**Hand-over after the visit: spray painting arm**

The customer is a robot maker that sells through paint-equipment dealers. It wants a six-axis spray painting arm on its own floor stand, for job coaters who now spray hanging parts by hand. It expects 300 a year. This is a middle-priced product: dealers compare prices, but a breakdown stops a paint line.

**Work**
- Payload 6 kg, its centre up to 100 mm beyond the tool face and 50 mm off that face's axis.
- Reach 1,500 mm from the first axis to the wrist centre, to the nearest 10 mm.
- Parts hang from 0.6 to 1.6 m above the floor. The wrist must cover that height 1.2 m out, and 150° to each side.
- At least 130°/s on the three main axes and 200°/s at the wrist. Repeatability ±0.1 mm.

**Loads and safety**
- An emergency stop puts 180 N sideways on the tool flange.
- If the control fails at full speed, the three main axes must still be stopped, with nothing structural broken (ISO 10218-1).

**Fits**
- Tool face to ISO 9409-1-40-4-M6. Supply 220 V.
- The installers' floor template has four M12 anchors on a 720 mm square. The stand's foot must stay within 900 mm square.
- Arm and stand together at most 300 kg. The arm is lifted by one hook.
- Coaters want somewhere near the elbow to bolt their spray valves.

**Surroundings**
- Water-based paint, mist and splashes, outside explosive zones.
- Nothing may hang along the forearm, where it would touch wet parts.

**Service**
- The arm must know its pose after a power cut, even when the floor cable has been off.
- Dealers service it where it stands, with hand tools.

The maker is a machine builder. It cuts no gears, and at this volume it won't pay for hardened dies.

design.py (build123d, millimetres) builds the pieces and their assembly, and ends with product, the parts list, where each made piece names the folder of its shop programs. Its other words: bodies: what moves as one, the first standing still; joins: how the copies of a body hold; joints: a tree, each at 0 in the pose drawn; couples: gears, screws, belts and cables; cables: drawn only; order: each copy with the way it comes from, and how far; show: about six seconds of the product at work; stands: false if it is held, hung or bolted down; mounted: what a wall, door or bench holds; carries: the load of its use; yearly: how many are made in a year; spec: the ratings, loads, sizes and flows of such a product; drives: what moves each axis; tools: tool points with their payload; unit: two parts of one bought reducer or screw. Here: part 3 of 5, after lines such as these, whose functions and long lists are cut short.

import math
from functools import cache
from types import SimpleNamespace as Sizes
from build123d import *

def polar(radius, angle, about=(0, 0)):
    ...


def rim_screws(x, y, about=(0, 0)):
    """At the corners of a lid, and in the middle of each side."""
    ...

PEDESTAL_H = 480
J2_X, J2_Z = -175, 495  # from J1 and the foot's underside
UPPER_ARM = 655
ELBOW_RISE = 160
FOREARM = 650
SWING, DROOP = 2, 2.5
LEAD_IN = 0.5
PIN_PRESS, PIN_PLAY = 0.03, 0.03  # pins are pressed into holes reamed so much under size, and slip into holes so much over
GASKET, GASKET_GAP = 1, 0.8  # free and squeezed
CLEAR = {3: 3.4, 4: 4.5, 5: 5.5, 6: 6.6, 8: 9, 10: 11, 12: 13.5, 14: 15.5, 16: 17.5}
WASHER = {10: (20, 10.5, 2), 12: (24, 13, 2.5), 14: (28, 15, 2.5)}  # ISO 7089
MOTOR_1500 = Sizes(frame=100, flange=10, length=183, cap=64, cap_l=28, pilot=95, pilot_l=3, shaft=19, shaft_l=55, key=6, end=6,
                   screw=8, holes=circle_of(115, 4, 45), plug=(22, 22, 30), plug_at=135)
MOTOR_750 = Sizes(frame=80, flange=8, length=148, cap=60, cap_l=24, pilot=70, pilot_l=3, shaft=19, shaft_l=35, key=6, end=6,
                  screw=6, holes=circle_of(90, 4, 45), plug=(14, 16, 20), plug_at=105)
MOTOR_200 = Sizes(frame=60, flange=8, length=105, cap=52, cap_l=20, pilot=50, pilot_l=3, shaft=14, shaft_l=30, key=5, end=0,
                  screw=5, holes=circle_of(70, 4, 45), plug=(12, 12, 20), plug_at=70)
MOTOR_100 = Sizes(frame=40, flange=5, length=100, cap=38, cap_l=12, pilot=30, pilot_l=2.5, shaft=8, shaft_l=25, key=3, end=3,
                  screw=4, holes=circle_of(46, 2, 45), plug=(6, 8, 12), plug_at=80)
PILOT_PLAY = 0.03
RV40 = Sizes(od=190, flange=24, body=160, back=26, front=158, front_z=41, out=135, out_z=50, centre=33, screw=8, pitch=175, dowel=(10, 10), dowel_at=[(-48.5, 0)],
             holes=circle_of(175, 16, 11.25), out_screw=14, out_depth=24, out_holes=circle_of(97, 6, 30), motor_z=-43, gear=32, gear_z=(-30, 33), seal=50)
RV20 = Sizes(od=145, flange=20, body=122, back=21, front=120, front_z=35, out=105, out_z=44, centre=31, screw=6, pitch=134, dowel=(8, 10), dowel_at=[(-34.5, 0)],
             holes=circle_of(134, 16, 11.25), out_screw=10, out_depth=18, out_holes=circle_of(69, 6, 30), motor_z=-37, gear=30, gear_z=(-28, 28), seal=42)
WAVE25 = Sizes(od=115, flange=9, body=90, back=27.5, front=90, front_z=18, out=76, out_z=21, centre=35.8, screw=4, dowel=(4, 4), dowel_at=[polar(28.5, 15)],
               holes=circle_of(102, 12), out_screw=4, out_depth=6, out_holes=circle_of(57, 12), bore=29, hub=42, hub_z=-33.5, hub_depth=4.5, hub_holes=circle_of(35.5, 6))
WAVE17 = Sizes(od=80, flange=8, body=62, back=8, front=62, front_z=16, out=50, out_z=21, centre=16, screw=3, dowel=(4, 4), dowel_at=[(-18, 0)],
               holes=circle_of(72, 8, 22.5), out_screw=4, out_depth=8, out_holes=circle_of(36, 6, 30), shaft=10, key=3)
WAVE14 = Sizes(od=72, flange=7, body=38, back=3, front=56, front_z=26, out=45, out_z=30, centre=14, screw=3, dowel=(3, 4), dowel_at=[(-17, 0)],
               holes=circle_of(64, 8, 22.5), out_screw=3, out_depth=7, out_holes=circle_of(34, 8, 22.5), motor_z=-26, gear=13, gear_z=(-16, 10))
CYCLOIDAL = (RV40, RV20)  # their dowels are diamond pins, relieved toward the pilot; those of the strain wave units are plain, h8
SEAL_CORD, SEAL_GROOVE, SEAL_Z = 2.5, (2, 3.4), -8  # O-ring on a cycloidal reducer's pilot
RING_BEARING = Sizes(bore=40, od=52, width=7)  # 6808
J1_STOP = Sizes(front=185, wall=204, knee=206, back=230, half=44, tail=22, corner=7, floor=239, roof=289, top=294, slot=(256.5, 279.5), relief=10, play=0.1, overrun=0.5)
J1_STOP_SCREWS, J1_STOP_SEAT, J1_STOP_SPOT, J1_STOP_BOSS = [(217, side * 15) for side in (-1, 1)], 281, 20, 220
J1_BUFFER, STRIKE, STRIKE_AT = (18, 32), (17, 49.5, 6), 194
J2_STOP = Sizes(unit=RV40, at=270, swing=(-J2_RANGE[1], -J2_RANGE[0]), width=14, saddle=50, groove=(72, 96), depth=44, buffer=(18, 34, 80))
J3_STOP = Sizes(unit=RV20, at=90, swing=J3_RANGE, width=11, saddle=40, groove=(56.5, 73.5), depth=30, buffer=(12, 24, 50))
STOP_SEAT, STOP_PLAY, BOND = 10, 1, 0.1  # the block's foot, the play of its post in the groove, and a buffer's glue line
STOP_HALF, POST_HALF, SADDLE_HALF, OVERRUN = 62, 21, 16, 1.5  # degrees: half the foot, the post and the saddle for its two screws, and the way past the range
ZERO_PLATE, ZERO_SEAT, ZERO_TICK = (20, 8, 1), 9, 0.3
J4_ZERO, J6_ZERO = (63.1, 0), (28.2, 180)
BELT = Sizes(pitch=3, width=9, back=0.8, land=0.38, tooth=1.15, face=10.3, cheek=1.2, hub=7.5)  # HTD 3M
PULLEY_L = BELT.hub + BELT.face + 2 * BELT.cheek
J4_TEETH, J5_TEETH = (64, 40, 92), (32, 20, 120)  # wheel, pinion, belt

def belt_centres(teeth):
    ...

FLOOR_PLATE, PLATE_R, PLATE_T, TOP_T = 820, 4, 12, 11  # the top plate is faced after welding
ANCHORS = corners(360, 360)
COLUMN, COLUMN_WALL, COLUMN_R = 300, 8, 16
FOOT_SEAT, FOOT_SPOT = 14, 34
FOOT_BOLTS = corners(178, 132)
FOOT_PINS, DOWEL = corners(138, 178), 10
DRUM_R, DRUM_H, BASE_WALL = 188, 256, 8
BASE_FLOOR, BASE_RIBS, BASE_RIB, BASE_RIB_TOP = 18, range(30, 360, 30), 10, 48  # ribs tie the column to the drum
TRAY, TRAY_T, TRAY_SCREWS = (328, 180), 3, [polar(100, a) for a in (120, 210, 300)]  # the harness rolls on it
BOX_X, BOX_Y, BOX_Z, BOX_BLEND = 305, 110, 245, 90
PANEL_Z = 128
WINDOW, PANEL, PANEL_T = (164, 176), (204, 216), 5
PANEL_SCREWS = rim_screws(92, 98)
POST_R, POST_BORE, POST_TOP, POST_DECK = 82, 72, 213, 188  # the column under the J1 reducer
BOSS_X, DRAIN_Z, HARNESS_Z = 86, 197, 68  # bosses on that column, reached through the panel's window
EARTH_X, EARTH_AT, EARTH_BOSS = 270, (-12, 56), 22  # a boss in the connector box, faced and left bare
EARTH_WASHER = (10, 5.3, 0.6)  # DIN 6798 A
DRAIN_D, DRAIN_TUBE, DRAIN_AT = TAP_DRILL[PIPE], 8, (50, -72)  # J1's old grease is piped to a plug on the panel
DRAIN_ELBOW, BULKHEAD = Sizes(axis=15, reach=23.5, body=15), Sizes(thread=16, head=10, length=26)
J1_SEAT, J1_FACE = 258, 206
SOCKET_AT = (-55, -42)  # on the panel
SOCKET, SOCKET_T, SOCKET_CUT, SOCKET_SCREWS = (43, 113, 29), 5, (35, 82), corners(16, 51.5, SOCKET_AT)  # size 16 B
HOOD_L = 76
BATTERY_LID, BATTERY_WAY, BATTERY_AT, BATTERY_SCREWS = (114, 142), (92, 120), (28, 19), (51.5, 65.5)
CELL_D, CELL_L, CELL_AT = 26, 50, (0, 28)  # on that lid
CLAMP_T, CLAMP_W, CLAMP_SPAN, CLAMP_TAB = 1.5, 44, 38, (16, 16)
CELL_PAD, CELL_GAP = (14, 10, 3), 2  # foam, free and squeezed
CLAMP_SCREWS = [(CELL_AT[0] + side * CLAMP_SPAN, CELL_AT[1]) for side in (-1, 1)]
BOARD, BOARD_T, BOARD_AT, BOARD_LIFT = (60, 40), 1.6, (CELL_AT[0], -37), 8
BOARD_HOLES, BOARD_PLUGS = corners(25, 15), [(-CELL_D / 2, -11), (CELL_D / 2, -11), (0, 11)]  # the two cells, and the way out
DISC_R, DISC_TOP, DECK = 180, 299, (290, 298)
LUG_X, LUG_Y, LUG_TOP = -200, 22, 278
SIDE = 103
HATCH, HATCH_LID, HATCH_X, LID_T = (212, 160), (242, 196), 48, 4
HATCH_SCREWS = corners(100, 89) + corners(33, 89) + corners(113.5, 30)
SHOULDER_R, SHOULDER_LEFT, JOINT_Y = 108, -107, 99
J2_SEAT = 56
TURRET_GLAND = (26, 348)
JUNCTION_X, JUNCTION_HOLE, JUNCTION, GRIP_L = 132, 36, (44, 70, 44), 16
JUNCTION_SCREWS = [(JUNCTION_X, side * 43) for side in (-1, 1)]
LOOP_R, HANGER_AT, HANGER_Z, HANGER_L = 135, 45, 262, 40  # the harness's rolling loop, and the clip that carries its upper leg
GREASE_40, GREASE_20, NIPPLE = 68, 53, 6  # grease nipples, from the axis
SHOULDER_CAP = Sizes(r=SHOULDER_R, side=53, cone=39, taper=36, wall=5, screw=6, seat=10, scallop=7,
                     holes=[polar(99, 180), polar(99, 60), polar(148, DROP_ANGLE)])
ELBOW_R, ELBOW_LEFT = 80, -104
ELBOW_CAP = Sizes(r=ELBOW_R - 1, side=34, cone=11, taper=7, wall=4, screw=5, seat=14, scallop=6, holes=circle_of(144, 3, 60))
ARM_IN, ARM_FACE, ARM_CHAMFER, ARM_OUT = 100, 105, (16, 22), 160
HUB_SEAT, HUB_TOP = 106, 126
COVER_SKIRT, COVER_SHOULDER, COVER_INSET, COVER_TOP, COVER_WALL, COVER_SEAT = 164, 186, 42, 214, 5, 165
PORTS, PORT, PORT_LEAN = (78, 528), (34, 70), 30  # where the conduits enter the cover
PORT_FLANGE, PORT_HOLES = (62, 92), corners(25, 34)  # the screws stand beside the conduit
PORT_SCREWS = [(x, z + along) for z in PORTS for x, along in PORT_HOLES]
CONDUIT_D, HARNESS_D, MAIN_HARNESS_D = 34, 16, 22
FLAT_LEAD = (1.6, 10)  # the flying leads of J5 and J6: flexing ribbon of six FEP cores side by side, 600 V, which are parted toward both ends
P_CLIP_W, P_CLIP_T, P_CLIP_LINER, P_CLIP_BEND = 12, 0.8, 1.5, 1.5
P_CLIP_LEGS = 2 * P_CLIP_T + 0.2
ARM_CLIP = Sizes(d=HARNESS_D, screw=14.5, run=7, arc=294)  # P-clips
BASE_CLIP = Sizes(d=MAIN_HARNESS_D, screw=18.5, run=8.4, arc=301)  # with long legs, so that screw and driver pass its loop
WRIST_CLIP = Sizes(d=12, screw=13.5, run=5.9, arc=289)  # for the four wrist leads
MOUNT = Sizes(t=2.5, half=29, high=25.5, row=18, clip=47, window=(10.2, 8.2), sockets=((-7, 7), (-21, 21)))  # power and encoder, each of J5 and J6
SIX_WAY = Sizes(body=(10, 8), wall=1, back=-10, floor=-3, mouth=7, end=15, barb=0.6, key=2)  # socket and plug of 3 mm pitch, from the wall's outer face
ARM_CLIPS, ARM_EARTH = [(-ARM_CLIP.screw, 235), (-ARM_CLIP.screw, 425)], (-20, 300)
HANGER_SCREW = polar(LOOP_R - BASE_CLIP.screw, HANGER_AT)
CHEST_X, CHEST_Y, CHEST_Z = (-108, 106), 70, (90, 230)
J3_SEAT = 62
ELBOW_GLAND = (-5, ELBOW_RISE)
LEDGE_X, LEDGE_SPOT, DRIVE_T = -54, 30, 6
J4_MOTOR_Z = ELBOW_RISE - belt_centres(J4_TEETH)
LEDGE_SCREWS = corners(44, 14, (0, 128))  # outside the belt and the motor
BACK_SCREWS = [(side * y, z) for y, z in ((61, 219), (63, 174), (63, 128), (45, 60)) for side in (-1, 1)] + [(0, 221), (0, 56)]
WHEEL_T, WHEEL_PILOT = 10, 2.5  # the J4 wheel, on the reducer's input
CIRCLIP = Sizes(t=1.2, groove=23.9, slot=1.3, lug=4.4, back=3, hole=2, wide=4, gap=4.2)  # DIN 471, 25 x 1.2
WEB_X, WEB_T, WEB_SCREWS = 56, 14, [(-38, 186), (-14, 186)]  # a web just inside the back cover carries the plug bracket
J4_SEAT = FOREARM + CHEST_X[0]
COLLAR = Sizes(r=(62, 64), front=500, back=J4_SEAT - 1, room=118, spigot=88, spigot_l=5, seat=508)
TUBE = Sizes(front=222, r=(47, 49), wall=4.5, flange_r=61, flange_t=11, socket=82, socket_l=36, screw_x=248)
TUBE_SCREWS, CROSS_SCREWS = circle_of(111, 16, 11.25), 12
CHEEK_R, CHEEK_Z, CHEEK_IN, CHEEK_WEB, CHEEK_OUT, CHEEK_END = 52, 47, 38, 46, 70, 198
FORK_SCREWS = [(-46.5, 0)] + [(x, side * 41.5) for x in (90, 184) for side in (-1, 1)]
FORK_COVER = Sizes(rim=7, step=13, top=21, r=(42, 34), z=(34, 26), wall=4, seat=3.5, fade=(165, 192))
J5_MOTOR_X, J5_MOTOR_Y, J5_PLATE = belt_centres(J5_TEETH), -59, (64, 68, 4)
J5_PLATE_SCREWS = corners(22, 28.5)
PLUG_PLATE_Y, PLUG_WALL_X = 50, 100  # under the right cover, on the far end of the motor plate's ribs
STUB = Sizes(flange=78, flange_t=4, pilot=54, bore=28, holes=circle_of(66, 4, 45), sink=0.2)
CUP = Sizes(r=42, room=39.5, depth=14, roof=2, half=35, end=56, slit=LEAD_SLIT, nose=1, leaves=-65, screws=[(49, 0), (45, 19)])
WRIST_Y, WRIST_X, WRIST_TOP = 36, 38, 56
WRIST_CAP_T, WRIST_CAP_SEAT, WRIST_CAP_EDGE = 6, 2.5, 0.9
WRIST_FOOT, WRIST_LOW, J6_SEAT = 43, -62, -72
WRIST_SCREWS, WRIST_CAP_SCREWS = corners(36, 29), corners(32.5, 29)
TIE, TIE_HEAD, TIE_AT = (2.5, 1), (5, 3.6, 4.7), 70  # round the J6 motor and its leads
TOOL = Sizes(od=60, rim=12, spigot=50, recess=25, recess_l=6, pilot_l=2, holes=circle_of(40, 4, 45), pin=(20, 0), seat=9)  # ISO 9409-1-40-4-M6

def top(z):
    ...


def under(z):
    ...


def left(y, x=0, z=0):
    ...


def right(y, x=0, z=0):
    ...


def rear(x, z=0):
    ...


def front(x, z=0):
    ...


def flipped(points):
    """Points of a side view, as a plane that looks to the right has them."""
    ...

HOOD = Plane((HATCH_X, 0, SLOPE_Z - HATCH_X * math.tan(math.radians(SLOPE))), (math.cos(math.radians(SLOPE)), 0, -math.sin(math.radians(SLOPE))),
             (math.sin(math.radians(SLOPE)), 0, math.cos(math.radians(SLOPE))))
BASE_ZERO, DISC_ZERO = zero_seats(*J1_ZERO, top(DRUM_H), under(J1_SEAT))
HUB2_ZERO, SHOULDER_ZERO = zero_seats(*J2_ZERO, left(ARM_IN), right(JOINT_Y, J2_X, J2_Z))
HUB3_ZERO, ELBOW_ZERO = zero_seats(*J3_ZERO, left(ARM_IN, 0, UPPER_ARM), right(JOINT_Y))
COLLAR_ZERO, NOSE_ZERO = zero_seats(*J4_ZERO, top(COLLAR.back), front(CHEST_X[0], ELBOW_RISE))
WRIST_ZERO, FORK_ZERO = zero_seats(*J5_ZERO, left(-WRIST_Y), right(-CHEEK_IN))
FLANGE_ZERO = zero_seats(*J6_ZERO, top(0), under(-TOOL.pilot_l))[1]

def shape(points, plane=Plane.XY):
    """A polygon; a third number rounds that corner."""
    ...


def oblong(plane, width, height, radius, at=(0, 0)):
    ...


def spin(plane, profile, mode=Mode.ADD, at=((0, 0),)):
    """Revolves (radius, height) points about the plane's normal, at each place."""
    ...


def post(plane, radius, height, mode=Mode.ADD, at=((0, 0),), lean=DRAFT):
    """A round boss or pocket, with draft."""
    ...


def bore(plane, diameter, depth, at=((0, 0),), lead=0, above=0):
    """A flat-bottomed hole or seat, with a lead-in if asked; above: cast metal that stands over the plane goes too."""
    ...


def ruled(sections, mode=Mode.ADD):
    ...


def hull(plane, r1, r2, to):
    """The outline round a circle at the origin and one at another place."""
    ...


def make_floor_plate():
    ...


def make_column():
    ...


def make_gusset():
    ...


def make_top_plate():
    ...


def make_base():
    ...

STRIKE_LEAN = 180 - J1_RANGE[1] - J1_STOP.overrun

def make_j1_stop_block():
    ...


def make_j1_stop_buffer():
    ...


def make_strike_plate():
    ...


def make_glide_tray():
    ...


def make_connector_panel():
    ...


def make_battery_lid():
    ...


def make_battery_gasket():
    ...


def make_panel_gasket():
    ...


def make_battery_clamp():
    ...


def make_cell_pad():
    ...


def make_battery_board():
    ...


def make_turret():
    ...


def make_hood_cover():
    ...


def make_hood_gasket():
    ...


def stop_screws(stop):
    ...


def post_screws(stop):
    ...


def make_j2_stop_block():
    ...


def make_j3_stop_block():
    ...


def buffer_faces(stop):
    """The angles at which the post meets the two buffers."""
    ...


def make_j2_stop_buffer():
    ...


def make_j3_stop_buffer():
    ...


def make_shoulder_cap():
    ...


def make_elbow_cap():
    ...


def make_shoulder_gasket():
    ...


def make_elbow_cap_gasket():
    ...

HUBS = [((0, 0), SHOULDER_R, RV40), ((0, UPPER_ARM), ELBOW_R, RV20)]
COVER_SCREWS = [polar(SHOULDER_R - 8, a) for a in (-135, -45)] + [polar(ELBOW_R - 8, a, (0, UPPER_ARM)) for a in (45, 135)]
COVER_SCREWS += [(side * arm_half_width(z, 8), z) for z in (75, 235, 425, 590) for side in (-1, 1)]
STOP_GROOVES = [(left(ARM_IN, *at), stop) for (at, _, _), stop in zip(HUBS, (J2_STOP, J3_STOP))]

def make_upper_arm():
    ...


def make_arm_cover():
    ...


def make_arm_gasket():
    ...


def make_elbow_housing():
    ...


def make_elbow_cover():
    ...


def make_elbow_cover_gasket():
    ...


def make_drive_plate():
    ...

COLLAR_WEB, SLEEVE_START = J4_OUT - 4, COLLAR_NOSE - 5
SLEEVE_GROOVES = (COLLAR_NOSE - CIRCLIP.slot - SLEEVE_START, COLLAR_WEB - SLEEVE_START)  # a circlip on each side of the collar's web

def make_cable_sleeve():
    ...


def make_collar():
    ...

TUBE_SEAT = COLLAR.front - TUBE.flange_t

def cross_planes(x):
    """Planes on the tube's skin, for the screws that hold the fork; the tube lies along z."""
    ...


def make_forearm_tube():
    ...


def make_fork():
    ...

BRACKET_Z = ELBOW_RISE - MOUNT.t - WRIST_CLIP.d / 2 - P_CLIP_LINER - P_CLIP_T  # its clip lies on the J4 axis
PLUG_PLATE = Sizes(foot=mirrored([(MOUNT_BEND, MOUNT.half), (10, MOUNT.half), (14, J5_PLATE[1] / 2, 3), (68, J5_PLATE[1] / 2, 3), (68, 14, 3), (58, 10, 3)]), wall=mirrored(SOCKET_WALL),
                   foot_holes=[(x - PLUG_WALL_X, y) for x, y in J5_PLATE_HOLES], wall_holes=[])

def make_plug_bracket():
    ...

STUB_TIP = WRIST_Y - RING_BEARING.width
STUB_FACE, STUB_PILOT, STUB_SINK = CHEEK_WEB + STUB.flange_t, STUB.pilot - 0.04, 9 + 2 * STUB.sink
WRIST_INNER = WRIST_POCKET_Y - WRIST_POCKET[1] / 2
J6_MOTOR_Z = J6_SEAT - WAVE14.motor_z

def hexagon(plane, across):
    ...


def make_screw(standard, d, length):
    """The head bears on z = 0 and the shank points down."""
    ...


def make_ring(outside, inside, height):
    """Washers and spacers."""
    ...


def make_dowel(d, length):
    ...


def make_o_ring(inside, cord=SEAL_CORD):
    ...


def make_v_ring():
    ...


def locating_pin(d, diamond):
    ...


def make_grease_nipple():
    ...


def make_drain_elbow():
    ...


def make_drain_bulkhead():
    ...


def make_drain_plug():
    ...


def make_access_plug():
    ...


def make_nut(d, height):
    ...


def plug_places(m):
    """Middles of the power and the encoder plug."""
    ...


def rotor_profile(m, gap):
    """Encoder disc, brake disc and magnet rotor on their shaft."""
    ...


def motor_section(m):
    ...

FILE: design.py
def motor_case(m):
    with BuildPart() as case:
        extrude(oblong(top(0), m.frame, m.frame, 0.07 * m.frame), -m.flange)
        extrude(shape(motor_section(m)), m.cap_l - m.length)
        post(top(0), m.cap / 2, -m.length, lean=0)
        spin(top(0), [(0, 0), (m.pilot / 2, 0), (m.pilot / 2, m.pilot_l - LEAD_IN), (m.pilot / 2 - LEAD_IN, m.pilot_l), (0, m.pilot_l)])
        with Locations(plug_places(m)):
            Box(*m.plug)
        bore(top(0), CLEAR[m.screw], m.flange, m.holes)
        spin(top(0), rotor_profile(m, 0.3), Mode.SUBTRACT)
    return case.part


def keyed(shaft, key, start, length, mode=Mode.ADD):
    """A parallel key on +x, or the keyway for it."""
    high = shaft / 2 + 0.4 * key + 0.2 * (mode == Mode.SUBTRACT)
    extrude(oblong(top(start), high, key, 0, (high / 2, 0)), length, mode=mode)


def motor_shaft(m):
    with BuildPart() as shaft:
        spin(top(0), rotor_profile(m, 0))
        keyed(m.shaft, m.key, 0.45 * m.shaft_l, 0.5 * m.shaft_l)
        if m.end:
            bore(top(m.shaft_l), m.end, 3 * m.end)
    return shaft.part


def output_profile(u, gap):
    """The output runs in the case on its own bearing, round the cycloid discs' pin ring or the circular spline."""
    r, low = (u.out - PILOT_PLAY) / 2 + gap, 3 - u.back if hasattr(u, "pitch") else 1
    a, b = low + 0.2 * (u.front_z - low), low + 0.5 * (u.front_z - low)
    return [(0, low - gap), (r, low - gap), (r, a + gap), (r - 2, a + gap), (r - 2, b - gap), (r, b - gap), (r, u.out_z - LEAD_IN), (r - LEAD_IN, u.out_z), (0, u.out_z)]


def reducer_case(u):
    pilot = (u.body - PILOT_PLAY) / 2
    with BuildPart() as case:
        spin(top(0), [(0, -u.back), (pilot - LEAD_IN, -u.back), (pilot, LEAD_IN - u.back), (pilot, 0), (u.od / 2, 0), (u.od / 2, u.flange), (u.front / 2, u.flange),
                      (u.front / 2, u.front_z), (0, u.front_z)])
        spin(top(0), output_profile(u, 0.3), Mode.SUBTRACT)
        bore(top(u.front_z), u.centre, u.front_z + u.back)
        bore(top(u.flange), CLEAR[u.screw], u.flange, u.holes)
        if hasattr(u, "pitch"):
            deep, wide = SEAL_GROOVE
            spin(top(SEAL_Z - wide / 2), [(u.body / 2 - deep, 0), (u.body / 2, 0), (u.body / 2, wide), (u.body / 2 - deep, wide)], Mode.SUBTRACT)
    return case.part


def reducer_output(u):
    with BuildPart() as output:
        spin(top(0), output_profile(u, 0))
        bore(top(u.out_z), u.centre, u.out_z + u.back)
        bore(top(u.out_z), u.out_screw, u.out_depth, u.out_holes)
        bore(top(u.out_z), u.dowel[0] + PIN_PLAY * (u not in CYCLOIDAL), u.dowel[1] + 1, u.dowel_at)
        if hasattr(u, "pitch"):
            r, (deep, wide) = (u.seal + SEAL_CORD) / 2, SEAL_GROOVE  # the face seal lies inside the bolt ring
            spin(top(u.out_z), [(r - wide / 2, 0), (r - wide / 2, -deep), (r + wide / 2, -deep), (r + wide / 2, 0)], Mode.SUBTRACT)
    return output.part


def input_gear(u, m):
    """Input gear or wave generator hub: keyed on the motor's shaft and drawn against its end."""
    low, high = u.gear_z
    with BuildPart() as gear:
        post(top(low), u.gear / 2, high - low, lean=0)
        bore(under(low), m.shaft, u.motor_z + m.shaft_l - low, lead=LEAD_IN)
        keyed(m.shaft, m.key, low, u.motor_z + m.shaft_l - low, Mode.SUBTRACT)
        bore(top(high), CLEAR[m.end], high - low)
    return gear.part


def make_j4_wave_generator():
    u = WAVE25
    with BuildPart() as shaft:
        spin(top(0), [(u.bore / 2, u.hub_z), (u.hub / 2, u.hub_z), (u.hub / 2, -u.back - 0.4), (u.centre / 2 - 0.4, -u.back - 0.4), (u.centre / 2 - 0.4, u.out_z + 1), (u.bore / 2, u.out_z + 1)])
        bore(under(u.hub_z), 3, u.hub_depth, u.hub_holes)
    return shaft.part


J5_PULLEY_Y = J5_MOTOR_Y - MOTOR_100.shaft_l


def make_j5_wave_generator():
    u, end = WAVE17, J5_PULLEY_Y + CHEEK_WEB + WAVE17.flange
    with BuildPart() as shaft:
        spin(top(0), [(0, end), (u.shaft / 2, end), (u.shaft / 2, -u.back), (u.centre / 2 - 0.4, -u.back), (u.centre / 2 - 0.4, u.front_z), (0, u.front_z)])
        keyed(u.shaft, u.key, end + 2, 14)
    return shaft.part


def pitch_radius(teeth):
    return teeth * BELT.pitch / (2 * math.pi)


def pulley_outline(teeth, plane):
    tip, deep = pitch_radius(teeth) - BELT.land, BELT.tooth + 0.15
    gap = [(tip, -1.15), (tip - deep, -0.6), (tip - deep, 0.6), (tip, 1.15)]
    return shape([polar(r, 360 * k / teeth + math.degrees(u / r)) for k in range(teeth) for r, u in gap], plane)


def pulley(teeth, shaft, hub, key, screw, flanged):
    """The hub stands on z = 0, the keyway lies on +x and the set screws on +y and -x."""
    with BuildPart() as wheel:
        post(top(0), hub / 2, BELT.hub, lean=0)
        extrude(pulley_outline(teeth, top(BELT.hub)), PULLEY_L - BELT.hub)
        for z in (BELT.hub, PULLEY_L - BELT.cheek) * flanged:
            post(top(z), pitch_radius(teeth) - BELT.land + 2.3, BELT.cheek, lean=0)
        bore(top(PULLEY_L), shaft, PULLEY_L)
        keyed(shaft, key, 0, PULLEY_L, Mode.SUBTRACT)
        for plane in set_screw_planes(hub / 2):
            bore(plane, screw, hub / 2 - 0.3 * shaft)
    return wheel.part


def make_j4_wheel():
    with BuildPart() as wheel:  # z = 0 on the reducer's input
        extrude(pulley_outline(J4_TEETH[0], top(-WHEEL_PILOT)), WHEEL_PILOT + WHEEL_T)
        bore(under(-WHEEL_PILOT), WAVE25.hub, WHEEL_PILOT, lead=LEAD_IN)
        bore(top(WHEEL_T), WAVE25.bore, WHEEL_T)
        bore(top(WHEEL_T), CLEAR[3], WHEEL_T, WAVE25.hub_holes)
    return wheel.part


def set_screw_planes(radius):
    return [Plane((*polar(radius, a), BELT.hub / 2), (0, 0, 1), (*polar(1, a), 0)) for a in (90, 180)]


def timing_belt(teeth):
    """Round the wheel at the origin and the pinion on +x."""
    big, small, span = pitch_radius(teeth[0]), pitch_radius(teeth[1]), belt_centres(teeth)
    lean = math.asin((big - small) / span)
    wrap, run, loop = big * (math.pi / 2 + lean), span * math.cos(lean), teeth[2] * BELT.pitch

    def point(s, h):
        s, side = (abs(s), math.copysign(1, s)) if s <= loop / 2 else (loop - s, -1)
        if s < wrap:
            return -(big + h) * math.cos(s / big), side * (big + h) * math.sin(s / big)
        if s < wrap + run:
            return (big + h) * math.sin(lean) + (s - wrap) * math.cos(lean), side * ((big + h) * math.cos(lean) - (s - wrap) * math.sin(lean))
        return span + (small + h) * math.cos((loop / 2 - s) / small), side * (small + h) * math.sin((loop / 2 - s) / small)

    tooth = [(-1.05, -BELT.land), (-0.55, -BELT.land - BELT.tooth), (0.55, -BELT.land - BELT.tooth), (1.05, -BELT.land)]
    with BuildPart() as belt:
        extrude(hull(top(0), big + BELT.back, small + BELT.back, (span, 0)), BELT.width / 2, both=True)
        extrude(shape([point(k * BELT.pitch + u, h) for k in range(teeth[2]) for u, h in tooth]), BELT.width, both=True, mode=Mode.SUBTRACT)
    return belt.part


@cache
def bearing_ring(outer):
    b = RING_BEARING
    middle, ball = (b.bore + b.od) / 4, 1.6
    with BuildPart() as ring:  # the row of balls is drawn as one with the inner ring
        low, high = (middle + 0.9, b.od / 2) if outer else (b.bore / 2, middle - 0.9)
        spin(top(0), [(low, 0, 0.3), (high, 0, 0.3), (high, b.width, 0.3), (low, b.width, 0.3)])
        with Locations((0, 0, b.width / 2)):
            Torus(middle, ball + 0.05 * outer, mode=Mode.SUBTRACT if outer else Mode.ADD)
    return ring.part


def make_socket():
    wide, long, high = SOCKET
    holes = [(x - SOCKET_AT[0], y - SOCKET_AT[1]) for x, y in SOCKET_SCREWS]
    with BuildPart() as socket:
        extrude(oblong(top(0), wide, long, 4), SOCKET_T)
        extrude(oblong(top(0), wide, long - 20, 5), high)
        extrude(oblong(top(0), SOCKET_CUT[0] - 1, SOCKET_CUT[1] - 2, 3), -PANEL_T - 20)
        for side in (-1, 1):  # the two locking levers
            cheek = [(side * y, z) for y, z in ((20, 8), (34, 8), (40, 28), (62, 40), (62, 46), (22, 46))]
            for x in (wide / 2, -wide / 2 - 1.5):
                extrude(shape(cheek, Plane.YZ.offset(x)), 1.5, (1, 0, 0))
            extrude(oblong(top(40), wide + 3, 3, 0, (0, side * 60.5)), 6)
        bore(top(SOCKET_T), CLEAR[4], SOCKET_T, holes)
    return socket.part


def make_plug_hood():
    wide, long, high = SOCKET
    with BuildPart() as hood:
        ruled([oblong(top(high + z), wide, length, 5) for z, length in ((0, long - 20), (20, long - 20), (HOOD_L, long - 36))])
        extrude(hexagon(top(high + HOOD_L), 34), 8)
        spin(top(high + HOOD_L), [(0, 8), (15, 8), (15, 16), (17, 16), (17, 36, 6), (0, 36)])
    return hood.part


def make_cell():
    with BuildPart() as cell:
        spin(top(-CELL_L / 2), [(0, 0), (CELL_D / 2, 0, 1.5), (CELL_D / 2, CELL_L, 1.5), (0, CELL_L)])
    return cell.part


def make_standoff():
    with BuildPart() as standoff:
        extrude(hexagon(top(0), 5.5), BOARD_LIFT)
        post(top(0), 1.5, -4, lean=0)
        bore(top(BOARD_LIFT), 3, 6)
    return standoff.part


GLAND_L, PORT_L = 26, 48


def make_turret_junction():
    ears = [(0, y) for _, y in JUNCTION_SCREWS]
    with BuildPart() as block:
        extrude(oblong(top(0), *JUNCTION[:2], 3), JUNCTION[2])
        extrude(oblong(top(0), JUNCTION[0], 2 * ears[1][1] + 14, 4), 3)
        bore(top(3), CLEAR[5], 3, ears)
        post(top(0), JUNCTION_HOLE / 2 - 2, -GRIP_L, lean=0)  # grips the main harness
        bore(top(0), MAIN_HARNESS_D + 0.5, GRIP_L)
    return block.part


def keyed_way(key, less=0):
    """A socket's hollow, or its plug's nose. One corner is cut off: the left for power, the right for an encoder."""
    x, y = (size / 2 - SIX_WAY.wall - less for size in SIX_WAY.body)
    return shape([(key * u, v) for u, v in ((x - SIX_WAY.key, -y), (x, SIX_WAY.key - y), (x, y), (-x, y), (-x, -y))], top(SIX_WAY.floor + less))


def six_way_socket(key):
    c, (wide, high) = SIX_WAY, SIX_WAY.body
    with BuildPart() as socket:  # snaps into its window from behind
        extrude(oblong(top(c.back), wide, high, 0), c.mouth - c.back)
        extrude(oblong(top(-MOUNT.t), wide + 2, high + 2, 0), -1.5)
        extrude(keyed_way(key), c.mouth - c.floor, mode=Mode.SUBTRACT)
        for side in (-1, 1):
            extrude(shape([(side * wide / 2, 0.1), (side * (wide / 2 + c.barb), 0.1), (side * wide / 2, 3)], Plane.XZ), 1.5, both=True)
        extrude(shape([(high / 2, 4), (high / 2 + c.barb, 4), (high / 2, c.mouth)], Plane.YZ), 1.5, both=True)  # the catch
    return socket.part


def six_way_plug(key):
    c, (wide, high) = SIX_WAY, SIX_WAY.body
    latch = [(0, 11), (0.8, 11), (0.8, 3.9), (0.1, 3.9), (0.1, 3), (1, 0.5), (1.8, 0.5), (1.8, 12), (3, c.end), (2, c.end), (1, 12.5), (0, 12.5)]
    with BuildPart() as plug:
        extrude(keyed_way(key, 0.1), c.mouth - c.floor)
        extrude(oblong(top(c.mouth), wide, high, 0), c.end - c.mouth)
        extrude(shape([(high / 2 + y, z) for y, z in latch], Plane.YZ), 2, both=True)
    return plug.part


def make_lead_tie():
    m, (wide, t) = MOTOR_100, TIE
    leads = plug_places(m)[0].X + FLAT_LEAD[0] / 2
    loop = shape([(leads, y) for _, y in motor_section(m)[:2]] + motor_section(m)[2:])
    with BuildPart() as tie:
        extrude(Face(loop.outer_wire().offset_2d(t)), wide / 2, both=True)
        with Locations((0, m.frame / 2 + TIE_HEAD[1] / 2, 0)):
            Box(*TIE_HEAD)
        extrude(loop, wide, both=True, mode=Mode.SUBTRACT)
    return tie.part


@cache
def make_conduit_gland():
    with BuildPart() as gland:
        extrude(hexagon(top(0), 40), 7)
        spin(top(0), [(0, -10), (16, -10), (16, 0), (20, 0), (20, GLAND_L, 2), (0, GLAND_L)])
        bore(top(GLAND_L), CONDUIT_D + 1, GLAND_L - 8)
        bore(top(GLAND_L), HARNESS_D + 0.5, GLAND_L + 10)
    return gland.part


def make_conduit_port():
    mouth = Plane((0, 0, 0), (1, 0, 0), (0, *polar(1, PORT_LEAN)))
    with BuildPart() as port:
        post(mouth.offset(-40), CONDUIT_D / 2 + 3, 40 + PORT_L - 12, lean=0)
        split(bisect_by=Plane.XY)
        extrude(oblong(top(0), *PORT_FLANGE, 6), 3)
        bore(mouth.offset(PORT_L), CONDUIT_D + 1, PORT_L + 40)
        bore(top(3), CLEAR[4], 3, PORT_HOLES)
    return port.part


def clip_height(clip):
    """From a P-clip's seat to the middle of its cable."""
    return clip.d / 2 + P_CLIP_LINER + P_CLIP_T


def p_clip_band(clip):
    high, end = clip_height(clip), clip.screw + 6
    r, b, upper = high - P_CLIP_T / 2, P_CLIP_BEND + P_CLIP_T / 2, P_CLIP_LEGS - P_CLIP_T / 2  # to the middle of the band: the loop, the upper leg's bend, that leg
    fall = math.degrees(math.asin((high - upper - b) / (r + b)))
    knee = polar(r + b, fall)[0]
    with BuildPart() as band:
        with BuildLine(Plane.XZ) as path:
            Line((end, P_CLIP_T / 2), (0, P_CLIP_T / 2))
            CenterArc((0, high), r, -90, -270 - fall)
            CenterArc((knee, upper + b), b, 180 - fall, 90 + fall)
            Line((knee, upper), (end, upper))
        with BuildSketch(Plane(origin=(end, 0, P_CLIP_T / 2), x_dir=(0, 1, 0), z_dir=(-1, 0, 0))):
            Rectangle(P_CLIP_W, P_CLIP_T)
        sweep(path=path.line)
        bore(top(P_CLIP_LEGS), 5.3, P_CLIP_LEGS, [(clip.screw, 0)])
        fillet(band.edges().filter_by(Axis.Z).group_by(Axis.X)[-1], 0.4 * P_CLIP_W)
    return band.part


def p_clip_liner(clip):
    with BuildPart() as liner:
        with BuildSketch(Plane.YZ) as channel:  # a channel that grips the band's edges
            with Locations((0, (P_CLIP_T + P_CLIP_LINER - 0.8) / 2)):
                Rectangle(P_CLIP_W + 2.4, P_CLIP_T + P_CLIP_LINER + 0.8)
            with Locations((0, P_CLIP_T / 2)):
                Rectangle(P_CLIP_W + 0.1, P_CLIP_T + 0.1, mode=Mode.SUBTRACT)
            with Locations((0, -0.5)):
                Rectangle(P_CLIP_W - 4, 1.2, mode=Mode.SUBTRACT)
        extrude(amount=clip.run)
        revolve(channel.sketch, axis=Axis((0, 0, clip_height(clip)), (0, 1, 0)), revolution_arc=clip.arc)
        split(bisect_by=Plane.XY)  # the screw presses the lips flat on the face below
    return liner.part


LUG = Sizes(palm=8.5, t=1.7, tube=4.8, wire=3.1, neck=8.75, end=15.75)


def make_earth_lug():
    with BuildPart() as lug:  # the wire leaves along +x
        extrude(hull(top(0), LUG.palm / 2, LUG.tube / 2 - 0.5, (LUG.neck, 0)), LUG.t, (0, 0, 1))
        post(rear(LUG.neck, LUG.tube / 2 + 0.1), LUG.tube / 2, LUG.end - LUG.neck, lean=0)
        bore(rear(LUG.end, LUG.tube / 2 + 0.1), LUG.wire, LUG.end - LUG.neck - 2)
        bore(top(LUG.t), 5.3, LUG.t)
    return lug.part


def make_circlip():
    c = CIRCLIP
    inner, across = c.groove / 2, (c.gap + c.wide) / 2
    with BuildPart() as ring:
        with BuildSketch():
            with Locations((0, 0.2 * c.back)):
                Circle(inner + 0.8 * c.back)  # off centre: the ring thins toward its lugs
            with Locations((-across, -0.6 * inner), (across, -0.6 * inner)):
                Rectangle(c.wide, inner + c.lug, align=(Align.CENTER, Align.MAX))
            Circle(inner + c.lug, mode=Mode.INTERSECT)
            Circle(inner, mode=Mode.SUBTRACT)
            Rectangle(c.gap, inner + 2 * c.lug, align=(Align.CENTER, Align.MAX), mode=Mode.SUBTRACT)
        extrude(amount=c.t)
        down = math.sqrt((inner + c.lug - c.hole) ** 2 - across**2)
        bore(top(c.t), c.hole, c.t, [(-across, -down), (across, -down)])
    return ring.part


# Where the links stand
GROUND = Location()
BASE = Pos(0, 0, PEDESTAL_H)
TURRET = BASE * Rot(0, 0, SWING)
ARM = TURRET * Pos(J2_X, 0, J2_Z)
ELBOW = ARM * Pos(0, 0, UPPER_ARM) * Rot(0, -DROOP, 0)
FORE = ELBOW * Pos(-FOREARM, 0, ELBOW_RISE)


def on(frame, plane, at=(0, 0), turn=0):
    return frame * plane.location * Pos(*at) * Rot(0, 0, turn)


# Where the units and covers stand
J1_UNIT, J2_UNIT, J3_UNIT = on(TURRET, under(J1_SEAT)), on(TURRET, right(J2_SEAT, J2_X, J2_Z)), on(ELBOW, right(J3_SEAT))
J4_UNIT, J5_UNIT, J6_UNIT = on(FORE, front(J4_SEAT)), on(FORE, right(-CHEEK_WEB - WAVE17.flange)), on(FORE, under(J6_SEAT))
J1_MOTOR, J2_MOTOR = J1_UNIT * Pos(0, 0, RV40.motor_z), J2_UNIT * Pos(0, 0, RV40.motor_z)
J3_MOTOR = J3_UNIT * Pos(0, 0, RV20.motor_z) * Rot(0, 0, -90)
J4_MOTOR = on(ELBOW, front(LEDGE_X + DRIVE_T, J4_MOTOR_Z), turn=-90)
J5_MOTOR = on(FORE, left(J5_MOTOR_Y, J5_MOTOR_X))
J6_MOTOR = on(FORE, under(J6_MOTOR_Z), turn=-90)
J5_MOTOR_CASE, BELT_Z = J5_MOTOR * Rot(0, 0, 180), BELT.hub + BELT.cheek + BELT.face / 2
J4_WHEEL, J4_PINION = on(J4_UNIT, under(WAVE25.hub_z)), J4_MOTOR * Pos(0, 0, DRIVE_T + 3)
J4_BELT = J4_PINION * Pos(ELBOW_RISE - J4_MOTOR_Z, 0, BELT_Z) * Rot(0, 0, 180)
J5_WHEEL, J5_PINION = on(FORE, right(J5_PULLEY_Y)), on(FORE, right(J5_PULLEY_Y, J5_MOTOR_X))
# Only the pinions have flanges, so that a belt slips over its wheel from the side
PULLEYS = {"J4 pinion": (J4_PINION, J4_TEETH[1], MOTOR_200.shaft, 28, MOTOR_200.key, 4, True), "J5 pinion": (J5_PINION, J5_TEETH[1], MOTOR_100.shaft, 16, MOTOR_100.key, 3, True),
           "J5 wheel": (J5_WHEEL, J5_TEETH[0], WAVE17.shaft, 22, WAVE17.key, 3, False)}
PANEL_ON = on(BASE, rear(BOX_X + GASKET_GAP, PANEL_Z))
SOCKET_ON = PANEL_ON * Pos(*SOCKET_AT, PANEL_T)
LID_ON = PANEL_ON * Pos(*BATTERY_AT, PANEL_T + GASKET_GAP)
CLAMP_ON, BOARD_ON = LID_ON * Pos(*CELL_AT) * Rot(180, 0, 0), LID_ON * Pos(*BOARD_AT) * Rot(180, 0, 0)
STRIKES_ON = [on(BASE * Rot(0, 0, side * STRIKE_LEAN), plane(-side * LUG_Y, STRIKE_AT, J1_STOP.floor + STRIKE[1] / 2)) for plane, side in ((left, 1), (right, -1))]
HOOD_ON = on(TURRET, HOOD.offset(GASKET_GAP))
SHOULDER_CAP_ON, ELBOW_CAP_ON = on(TURRET, left(SHOULDER_LEFT - GASKET_GAP, J2_X, J2_Z)), on(ELBOW, left(ELBOW_LEFT - GASKET_GAP))
BACK_ON, DRIVE_ON = on(ELBOW, rear(CHEST_X[1] + GASKET_GAP)), on(ELBOW, rear(LEDGE_X))
FORK_COVERS_ON = [on(FORE, left(-CHEEK_OUT - GASKET_GAP)), on(FORE, right(CHEEK_OUT + GASKET_GAP))]
PORTS_ON = [on(ARM, right(COVER_TOP, 0, z), turn=turn) for z, turn in zip(PORTS, (0, 180))]
CLIPS_ON = [on(ARM, right(ARM_OUT, 0, z), turn=180) for _, z in ARM_CLIPS]
GLANDS_ON = [on(TURRET, right(SIDE + 2, *TURRET_GLAND)), on(ELBOW, right(CHEST_Y + 2, *ELBOW_GLAND))]
ALONG_FORE, TOOL_ON = on(FORE, rear(0)), J6_UNIT * Pos(0, 0, WAVE14.out_z)
BEARING_ON, WEB_ON, CUP_ON = on(FORE, right(STUB_TIP)), on(ELBOW, rear(WEB_X)), on(FORE, right(STUB_FACE))
BRACKET_ON, PLUG_PLATE_ON = MOUNTS_ON = on(ELBOW, top(BRACKET_Z), (WEB_X + MOUNT.t, 0), 180), on(FORE, right(PLUG_PLATE_Y, PLUG_WALL_X))
POWER_ON, ENCODER_ON = SIX_WAYS_ON = [[on(mount, front(0, MOUNT.row), (y, 0), 180) for mount in MOUNTS_ON for y in pair] for pair in MOUNT.sockets]
OUTPUTS = [(J1_UNIT * Rot(0, 0, SWING), RV40), (J2_UNIT, RV40), (J3_UNIT * Rot(0, 0, DROOP), RV20), (J4_UNIT, WAVE25), (J5_UNIT, WAVE17), (J6_UNIT, WAVE14)]
SQUEEZED = Pos(0, 0, -(GASKET + GASKET_GAP) / 2)  # a gasket under its cover
J2_BLOCK, J3_BLOCK = (place * Rot(0, 0, -stop.at) * Pos(0, 0, stop.unit.flange) for place, stop in ((J2_UNIT, J2_STOP), (J3_UNIT, J3_STOP)))
J2_BUFFERS, J3_BUFFERS = ([on(ARM, plane.offset(stop.buffer[1] - stop.depth), turn=buffer_faces(stop)[0]) * Rot(180, 0, 0), on(ARM, plane.offset(-stop.depth), turn=buffer_faces(stop)[1])]
                          for plane, stop in STOP_GROOVES)
BASE_CLIPS_ON = [on(BASE, rear(BOSS_X, HARNESS_Z), turn=90), on(TURRET, under(HANGER_Z - HANGER_L), *flipped([polar(LOOP_R, HANGER_AT)]), 180 - HANGER_AT)]
WRIST_CLIPS_ON = [on(mount, top(MOUNT.t), (MOUNT.clip, 0), 90) for mount in MOUNTS_ON]
LUGS_ON = [on(BASE, rear(EARTH_X), EARTH_AT, 90), on(ARM, right(ARM_OUT, *ARM_EARTH), turn=90)]
DRAIN_ON, BULKHEAD_ON = on(BASE, rear(BOSS_X, DRAIN_Z), turn=-90), on(PANEL_ON, top(PANEL_T), DRAIN_AT)
NIPPLES_ON = [on(place, under(u.motor_z), (0, -r)) for place, u, r in ((J1_UNIT, RV40, GREASE_40), (J2_UNIT, RV40, GREASE_40), (J3_UNIT, RV20, GREASE_20))]
LOCATORS_ON = [on(BASE, top(0), at, math.degrees(math.atan2(at[1], at[0]))) for at in FOOT_PINS[::2]]

ZEROS = [(body, piece, on(frame * seat.location, rear(0, -ZERO_SEAT / 2))) for body, piece, frame, seat in (
    ("base", "Base", BASE, BASE_ZERO), ("turret", "Turret", TURRET, DISC_ZERO), ("turret", "Turret", TURRET, SHOULDER_ZERO), ("upper arm", "Upper arm", ARM, HUB2_ZERO),
    ("upper arm", "Upper arm", ARM, HUB3_ZERO), ("elbow", "Elbow housing", ELBOW, ELBOW_ZERO), ("elbow", "Elbow housing", ELBOW, NOSE_ZERO), ("forearm", "Collar", ALONG_FORE, COLLAR_ZERO),
    ("forearm", "Fork", FORE, FORK_ZERO), ("wrist", "Wrist body", FORE, WRIST_ZERO), ("flange", "Tool flange", TOOL_ON, FLANGE_ZERO))]
J6_ZERO_ON = on(J6_UNIT, top(WAVE14.front_z - ZERO_SEAT / 2), turn=J6_ZERO[1])
CELL_PADS_ON = [on(CLAMP_ON, plane(side * (CELL_L / 2 + CELL_GAP), 0, CELL_D - 8)) for plane, side in ((left, 1), (right, -1))]
CELL_PADS_ON += [on(CLAMP_ON, under(CELL_D + CELL_GAP), (side * CELL_D / 2, 0)) for side in (-1, 1)]
SLEEVE_ON, WRIST_CAP_ON = ALONG_FORE * Pos(0, 0, SLEEVE_START), FORE * Pos(0, 0, WRIST_TOP + GASKET_GAP)


def seats(frame, plane, points=((0, 0),)):
    return [on(frame, plane, p) for p in points]


def clear_of(stop):
    """The case screws that don't hold the stop block."""
    return [p for p in stop.unit.holes if Vector(p).get_angle(Vector(polar(1, -stop.at))) > STOP_HALF]


def clip_seats(places, clip):
    return [on(place, top(P_CLIP_LEGS), (clip.screw, 0)) for place in places]


def plain_dowel(unit):
    """Its diameter and length: it sits two diameters deep in its link."""
    d, proud = unit.dowel
    return d, 2 * d + proud


def output_dowel(k):
    place, u = OUTPUTS[k]
    if u in CYCLOIDAL:
        return on(place, under(u.out_z), *flipped(u.dowel_at)) * locating_pin(u.dowel[0], True)
    return on(place, top(u.out_z - u.dowel[1]), *u.dowel_at) * make_dowel(*plain_dowel(u))


def set_screw_seats(name, length):
    place, _, shaft, *_ = PULLEYS[name]
    return [place * plane.location for plane in set_screw_planes(shaft / 2 + length)]


CAP, SUNK, BOLT, GRUB = "ISO4762", "ISO10642", "ISO4017", "ISO4026"
# Cap screws are grade 12.9. The earth screws go in dry, on toothed washers; all others with removable thread locker, which also seals the through holes
# and the grease fittings. The motors' faces get flange sealant
SCREWS = {  # name: body, standard, thread, length, seats
    "Foot bolt": ("base", BOLT, 16, 45, seats(BASE, top(FOOT_SEAT), FOOT_BOLTS)),
    "J1 output screw": ("base", CAP, 14, 40, seats(BASE, under(POST_DECK), RV40.out_holes)),
    "Tray screw": ("base", CAP, 4, 12, seats(BASE, top(BASE_RIB_TOP + TRAY_T), TRAY_SCREWS)),
    "Base earth screw": ("base", CAP, 5, 12, seats(LUGS_ON[0], top(LUG.t + EARTH_WASHER[2]))),
    "Base clip screw": ("base", CAP, 5, 10, clip_seats(BASE_CLIPS_ON[:1], BASE_CLIP)),
    "J1 stop screw": ("base", CAP, 12, 60, seats(BASE, top(J1_STOP_SEAT), J1_STOP_SCREWS)),
    "Panel screw": ("base", CAP, 5, 12, seats(PANEL_ON, top(PANEL_T), PANEL_SCREWS)),
    "Socket screw": ("base", CAP, 4, 10, seats(PANEL_ON, top(PANEL_T + SOCKET_T), SOCKET_SCREWS)),
    "Battery lid screw": ("base", CAP, 4, 10, seats(LID_ON, top(PANEL_T), rim_screws(*BATTERY_SCREWS))),
    "Battery clamp screw": ("base", CAP, 4, 6, seats(LID_ON, under(-CLAMP_T), flipped(CLAMP_SCREWS))),
    "Board screw": ("base", CAP, 3, 6, seats(BOARD_ON, top(BOARD_LIFT + BOARD_T), BOARD_HOLES)),
    "J1 case screw": ("turret", CAP, 8, 40, seats(J1_UNIT, top(RV40.flange), RV40.holes)),
    "J1 motor screw": ("turret", CAP, 8, 25, seats(J1_MOTOR, under(-MOTOR_1500.flange), MOTOR_1500.holes)),
    "J1 gear screw": ("J1 rotor", CAP, 6, 35, seats(J1_UNIT, top(RV40.gear_z[1]))),
    "Hanger screw": ("turret", CAP, 5, 55, clip_seats(BASE_CLIPS_ON[1:], BASE_CLIP)),
    "Junction screw": ("turret", CAP, 5, 10, seats(TURRET, top(DECK[1] + 3), JUNCTION_SCREWS)),
    "Hood screw": ("turret", CAP, 5, 12, seats(HOOD_ON, top(LID_T), HATCH_SCREWS)),
    "J2 case screw": ("turret", CAP, 8, 40, seats(J2_UNIT, top(RV40.flange), clear_of(J2_STOP))),
    "J2 stop screw": ("turret", CAP, 8, 50, seats(J2_BLOCK, top(STOP_SEAT), stop_screws(J2_STOP))),
    "J2 post screw": ("turret", CAP, 8, 90, seats(J2_BLOCK, top(J2_STOP.saddle), post_screws(J2_STOP))),
    "J2 motor screw": ("turret", CAP, 8, 25, seats(J2_MOTOR, under(-MOTOR_1500.flange), MOTOR_1500.holes)),
    "J2 gear screw": ("J2 rotor", CAP, 6, 35, seats(J2_UNIT, top(RV40.gear_z[1]))),
    "Shoulder cap screw": ("turret", CAP, 6, 20, seats(SHOULDER_CAP_ON, top(SHOULDER_CAP.seat), SHOULDER_CAP.holes)),
    "J2 output screw": ("upper arm", CAP, 14, 40, seats(ARM, right(HUB_TOP + WASHER[14][2]), RV40.out_holes)),
    "J3 output screw": ("upper arm", CAP, 10, 35, seats(ARM, right(HUB_TOP + WASHER[10][2], 0, UPPER_ARM), RV20.out_holes)),
    "Hub vent plug": ("upper arm", GRUB, 10, 10, seats(ARM, right(HUB_TOP), [(0, 0), (0, -UPPER_ARM)])),
    "Clip screw": ("upper arm", CAP, 5, 12, seats(ARM, right(ARM_OUT + P_CLIP_LEGS), flipped(ARM_CLIPS))),
    "Arm earth screw": ("upper arm", CAP, 5, 12, seats(LUGS_ON[1], top(LUG.t + EARTH_WASHER[2]))),
    "Arm cover screw": ("upper arm", CAP, 5, 16, seats(ARM, right(COVER_SEAT), flipped(COVER_SCREWS))),
    "Port screw": ("upper arm", CAP, 4, 12, seats(ARM, right(COVER_TOP + 3), flipped(PORT_SCREWS))),
    "J3 case screw": ("elbow", CAP, 6, 30, seats(J3_UNIT, top(RV20.flange), clear_of(J3_STOP))),
    "J3 stop screw": ("elbow", CAP, 6, 40, seats(J3_BLOCK, top(STOP_SEAT), stop_screws(J3_STOP))),
    "J3 post screw": ("elbow", CAP, 6, 70, seats(J3_BLOCK, top(J3_STOP.saddle), post_screws(J3_STOP))),
    "J3 motor screw": ("elbow", CAP, 6, 20, seats(J3_MOTOR, under(-MOTOR_750.flange), MOTOR_750.holes)),
    "J3 gear screw": ("J3 rotor", CAP, 6, 45, seats(J3_UNIT, top(RV20.gear_z[1]))),
    "Elbow cap screw": ("elbow", CAP, 5, 25, seats(ELBOW_CAP_ON, top(ELBOW_CAP.seat), ELBOW_CAP.holes)),
    "J4 case screw": ("elbow", CAP, 4, 18, seats(J4_UNIT, top(WAVE25.flange), WAVE25.holes)),
    "J4 motor screw": ("elbow", CAP, 5, 14, seats(J4_MOTOR, under(-MOTOR_200.flange), MOTOR_200.holes)),
    "Drive plate screw": ("elbow", CAP, 5, 16, seats(DRIVE_ON, top(DRIVE_T), LEDGE_SCREWS)),
    "Plug bracket screw": ("elbow", CAP, 4, 12, seats(WEB_ON, top(MOUNT.t), WEB_SCREWS)),
    "Elbow clip screw": ("elbow", CAP, 5, 6, clip_seats(WRIST_CLIPS_ON[:1], WRIST_CLIP)),
    "Elbow cover screw": ("elbow", CAP, 4, 12, seats(BACK_ON, top(LID_T), BACK_SCREWS)),
    "J4 wheel screw": ("J4 input", CAP, 3, 14, seats(J4_WHEEL, top(WHEEL_T), WAVE25.hub_holes)),
    "J4 pinion set screw": ("J4 rotor", GRUB, 4, 6, set_screw_seats("J4 pinion", 6)),
    "Collar screw": ("forearm", CAP, 4, 18, seats(FORE, front(COLLAR.seat), WAVE25.out_holes)),
    "Tube screw": ("forearm", CAP, 4, 20, seats(FORE, front(TUBE_SEAT), TUBE_SCREWS)),
    "Fork screw": ("forearm", SUNK, 4, 12, [on(ALONG_FORE, plane.offset(-0.47)) for plane in cross_planes(TUBE.screw_x)]),
    "J5 case screw": ("forearm", CAP, 3, 16, seats(J5_UNIT, under(0), WAVE17.holes)),
    "J5 motor screw": ("forearm", CAP, 4, 10, seats(J5_MOTOR, under(-MOTOR_100.flange), flipped(MOTOR_100.holes))),
    "J5 plate screw": ("forearm", CAP, 4, 12, seats(J5_MOTOR, top(J5_PLATE[2]), J5_PLATE_SCREWS)),
    "Plug plate screw": ("forearm", CAP, 4, 10, seats(PLUG_PLATE_ON, top(MOUNT.t), PLUG_PLATE.foot_holes)),
    "Fork clip screw": ("forearm", CAP, 5, 6, clip_seats(WRIST_CLIPS_ON[1:], WRIST_CLIP)),
    "Stub screw": ("forearm", SUNK, 4, 12, seats(FORE, right(STUB_FACE - STUB.sink - 0.02), STUB.holes)),
    "Cassette screw": ("forearm", CAP, 4, 25, seats(CUP_ON, top(CUP.depth + CUP.roof), flipped(CUP.screws))),
    "Left cover screw": ("forearm", CAP, 4, 12, seats(FORK_COVERS_ON[0], top(FORK_COVER.seat), FORK_SCREWS)),
    "Right cover screw": ("forearm", CAP, 4, 12, seats(FORK_COVERS_ON[1], top(FORK_COVER.seat), FORK_SCREWS)),
    "J5 wheel set screw": ("J5 input", GRUB, 3, 5, set_screw_seats("J5 wheel", 5)),
    "J5 pinion set screw": ("J5 rotor", GRUB, 3, 4, set_screw_seats("J5 pinion", 4)),
    "J5 output screw": ("wrist", CAP, 4, 14, seats(FORE, right(WRIST_INNER), WAVE17.out_holes)),
    "J6 motor screw": ("wrist", CAP, 4, 12, seats(FORE, top(J6_MOTOR_Z + MOTOR_100.flange), MOTOR_100.holes)),
    "J6 case screw": ("wrist", CAP, 3, 12, seats(J6_UNIT, top(WAVE14.flange), WAVE14.holes)),
    "J6 gear screw": ("J6 rotor", CAP, 3, 16, seats(J6_UNIT, top(WAVE14.gear_z[1]))),
    "Adapter screw": ("wrist", CAP, 4, 18, seats(FORE, under(J6_SEAT), WRIST_SCREWS)),
    "Wrist cap screw": ("wrist", CAP, 3, 8, seats(WRIST_CAP_ON, top(WRIST_CAP_SEAT), WRIST_CAP_SCREWS)),
    "Flange screw": ("flange", CAP, 3, 14, seats(TOOL_ON, top(TOOL.seat), WAVE14.out_holes)),
}


def screws(name):
    _, standard, d, length, places = SCREWS[name]
    return [place * make_screw(standard, d, length) for place in places]


def each(places, piece):
    return [place * piece for place in places]


if __name__ == "__main__":
    big_motor, big_shaft, small_motor, small_shaft = motor_case(MOTOR_1500), motor_shaft(MOTOR_1500), motor_case(MOTOR_100), motor_shaft(MOTOR_100)
    big_case, big_output, big_gear = reducer_case(RV40), reducer_output(RV40), input_gear(RV40, MOTOR_1500)
    assembly = Compound(children=[
        GROUND * make_floor_plate(),  # Floor plate-1
        Pos(0, 0, PLATE_T) * make_column(),  # Column-1
        *each([Rot(0, 0, a) * left(PLATE_T / 2, COLUMN / 2, PLATE_T).location for a in (0, 90, 180, 270)], make_gusset()),  # Gusset
        Pos(0, 0, PEDESTAL_H - TOP_T) * make_top_plate(),  # Top plate-1
        *each(seats(GROUND, top(42), ANCHORS), make_screw(GRUB, 12, 42)),  # Anchor stud
        *each(seats(GROUND, top(PLATE_T), ANCHORS), make_ring(*WASHER[12])),  # Anchor washer
        *each(seats(GROUND, top(PLATE_T + WASHER[12][2]), ANCHORS), make_nut(12, 10.8)),  # Anchor nut
        *each(seats(BASE, under(-TOP_T), flipped(FOOT_BOLTS)), make_nut(16, 14.8)),  # Foot nut
        LOCATORS_ON[0] * locating_pin(DOWEL, False),  # Foot dowel-1
        LOCATORS_ON[1] * locating_pin(DOWEL, True),  # Foot diamond pin-1
        BASE * make_base(),  # Base-1
        BASE * make_j1_stop_block(),  # J1 stop block-1
        BASE * make_j1_stop_buffer(),  # J1 stop buffer-1
        *each(STRIKES_ON, make_strike_plate()),  # Strike plate
        BASE * Pos(0, 0, BASE_RIB_TOP) * make_glide_tray(),  # Glide tray-1
        *each(BASE_CLIPS_ON, p_clip_band(BASE_CLIP)),  # Base clip band
        *each(BASE_CLIPS_ON, p_clip_liner(BASE_CLIP)),  # Base clip liner
        *each(LUGS_ON, make_earth_lug()),  # Earth lug
        *each([place * Pos(0, 0, LUG.t) for place in LUGS_ON], make_ring(*EARTH_WASHER)),  # Earth washer
        DRAIN_ON * make_drain_elbow(),  # Drain elbow-1
        BULKHEAD_ON * make_drain_bulkhead(),  # Drain bulkhead-1
        BULKHEAD_ON * Pos(0, 0, BULKHEAD.head) * make_drain_plug(),  # J1 drain plug-1
        PANEL_ON * SQUEEZED * make_panel_gasket(),  # Panel gasket-1
        PANEL_ON * make_connector_panel(),  # Connector panel-1
        SOCKET_ON * make_socket(),  # Socket-1
        SOCKET_ON * make_plug_hood(),  # Plug hood-1
        LID_ON * SQUEEZED * make_battery_gasket(),  # Battery gasket-1
        LID_ON * make_battery_lid(),  # Battery lid-1
        *each([on(CLAMP_ON, left(0, side * CELL_D / 2, CELL_D / 2)) for side in (-1, 1)], make_cell()),  # Encoder cell
        CLAMP_ON * make_battery_clamp(),  # Battery clamp-1
        *each(CELL_PADS_ON, make_cell_pad()),  # Cell pad
        *each(seats(BOARD_ON, top(0), BOARD_HOLES), make_standoff()),  # Standoff
        BOARD_ON * Pos(0, 0, BOARD_LIFT) * make_battery_board(),  # Battery board-1
        TURRET * make_turret(),  # Turret-1
        TURRET * Pos(0, 0, DRUM_H) * make_v_ring(),  # J1 seal-1
        on(TURRET, under(HANGER_Z), *flipped([HANGER_SCREW])) * make_ring(10, 5.3, HANGER_L),  # Hanger spacer-1
        *each(NIPPLES_ON, make_grease_nipple()),  # Grease nipple
        *[output_dowel(k) for k in (0, 1)],  # Large output dowel
        output_dowel(2),  # J3 output dowel-1
        *[output_dowel(k) for k in (3, 4)],  # Small output dowel
        output_dowel(5),  # J6 output dowel-1
        J1_UNIT * big_case,  # J1 reducer case-1
        OUTPUTS[0][0] * big_output,  # J1 reducer output-1
        J1_UNIT * big_gear,  # J1 input gear-1
        J1_MOTOR * big_motor,  # J1 motor-1
        J1_MOTOR * big_shaft,  # J1 motor shaft-1
        TURRET * Pos(JUNCTION_X, 0, DECK[1]) * make_turret_junction(),  # Turret junction-1
        HOOD_ON * SQUEEZED * make_hood_gasket(),  # Hood gasket-1
        HOOD_ON * make_hood_cover(),  # Hood cover-1
        J2_UNIT * big_case,  # J2 reducer case-1
        J2_UNIT * big_output,  # J2 reducer output-1
        J2_UNIT * big_gear,  # J2 input gear-1
        J2_MOTOR * big_motor,  # J2 motor-1
        J2_MOTOR * big_shaft,  # J2 motor shaft-1
        *each([unit * Pos(0, 0, SEAL_Z) for unit in (J1_UNIT, J2_UNIT)], make_o_ring(RV40.body - 4)),  # Large pilot seal
        *each([unit * Pos(0, 0, RV40.out_z - 1) for unit in (J1_UNIT, J2_UNIT)], make_o_ring(RV40.seal)),  # Large face seal
        J2_BLOCK * make_j2_stop_block(),  # J2 stop block-1
        SHOULDER_CAP_ON * SQUEEZED * make_shoulder_gasket(),  # Shoulder gasket-1
        SHOULDER_CAP_ON * make_shoulder_cap(),  # Shoulder cap-1
        *each(GLANDS_ON, make_conduit_gland()),  # Conduit gland
        ARM * make_upper_arm(),  # Upper arm-1
        *each(J2_BUFFERS, make_j2_stop_buffer()),  # J2 stop buffer
        *each(J3_BUFFERS, make_j3_stop_buffer()),  # J3 stop buffer
        *each(seats(ARM, right(HUB_TOP), RV40.out_holes), make_ring(*WASHER[14])),  # J2 output washer
        *each(seats(ARM, right(HUB_TOP, 0, UPPER_ARM), RV20.out_holes), make_ring(*WASHER[10])),  # J3 output washer
        *each(CLIPS_ON, p_clip_band(ARM_CLIP)),  # P-clip band
        *each(CLIPS_ON, p_clip_liner(ARM_CLIP)),  # P-clip liner
        on(ARM, left(ARM_OUT)) * SQUEEZED * make_arm_gasket(),  # Arm gasket-1
        ARM * make_arm_cover(),  # Arm cover-1
        *each(PORTS_ON, make_conduit_port()),  # Conduit port
        *each(seats(ARM, right(COVER_TOP), flipped([at for at, _, _ in HUBS])), make_access_plug()),  # Access plug
        ELBOW * make_elbow_housing(),  # Elbow housing-1
        J3_UNIT * reducer_case(RV20),  # J3 reducer case-1
        OUTPUTS[2][0] * reducer_output(RV20),  # J3 reducer output-1
        J3_UNIT * Rot(0, 0, -90) * input_gear(RV20, MOTOR_750),  # J3 input gear-1
        J3_MOTOR * motor_case(MOTOR_750),  # J3 motor-1
        J3_MOTOR * motor_shaft(MOTOR_750),  # J3 motor shaft-1
        J3_UNIT * Pos(0, 0, SEAL_Z) * make_o_ring(RV20.body - 4),  # Small pilot seal-1
        J3_UNIT * Pos(0, 0, RV20.out_z - 1) * make_o_ring(RV20.seal),  # Small face seal-1
        J3_BLOCK * make_j3_stop_block(),  # J3 stop block-1
        ELBOW_CAP_ON * SQUEEZED * make_elbow_cap_gasket(),  # Elbow cap gasket-1
        ELBOW_CAP_ON * make_elbow_cap(),  # Elbow cap-1
        J4_UNIT * reducer_case(WAVE25),  # J4 reducer case-1
        J4_UNIT * reducer_output(WAVE25),  # J4 reducer output-1
        J4_UNIT * make_j4_wave_generator(),  # J4 wave generator-1
        DRIVE_ON * make_drive_plate(),  # Drive plate-1
        J4_MOTOR * motor_case(MOTOR_200),  # J4 motor-1
        J4_MOTOR * motor_shaft(MOTOR_200),  # J4 motor shaft-1
        J4_WHEEL * make_j4_wheel(),  # J4 wheel-1
        J4_PINION * pulley(*PULLEYS["J4 pinion"][1:]),  # J4 pinion-1
        J4_BELT * timing_belt(J4_TEETH),  # J4 belt-1
        BRACKET_ON * make_plug_bracket(),  # Plug bracket-1
        *each(POWER_ON, six_way_socket(-1)),  # Power socket

        *each(POWER_ON, six_way_plug(-1)),  # Power plug
        *each(ENCODER_ON, six_way_socket(1)),  # Encoder socket
        *each(ENCODER_ON, six_way_plug(1)),  # Encoder plug
        *each(WRIST_CLIPS_ON, p_clip_band(WRIST_CLIP)),  # Wrist clip band
        *each(WRIST_CLIPS_ON, p_clip_liner(WRIST_CLIP)),  # Wrist clip liner
        BACK_ON * SQUEEZED * make_elbow_cover_gasket(),  # Elbow cover gasket-1
        BACK_ON * make_elbow_cover(),  # Elbow cover-1
        ALONG_FORE * make_collar(),  # Collar-1
        SLEEVE_ON * make_cable_sleeve(),  # Cable sleeve-1
        *each([SLEEVE_ON * Pos(0, 0, z + (CIRCLIP.slot - CIRCLIP.t) / 2) for z in SLEEVE_GROOVES], make_circlip()),  # Sleeve circlip
        ALONG_FORE * make_forearm_tube(),  # Forearm tube-1
        FORE * make_fork(),  # Fork-1
        J5_UNIT * reducer_case(WAVE17),  # J5 reducer case-1
        J5_UNIT * reducer_output(WAVE17),  # J5 reducer output-1
        J5_UNIT * make_j5_wave_generator(),  # J5 wave generator-1
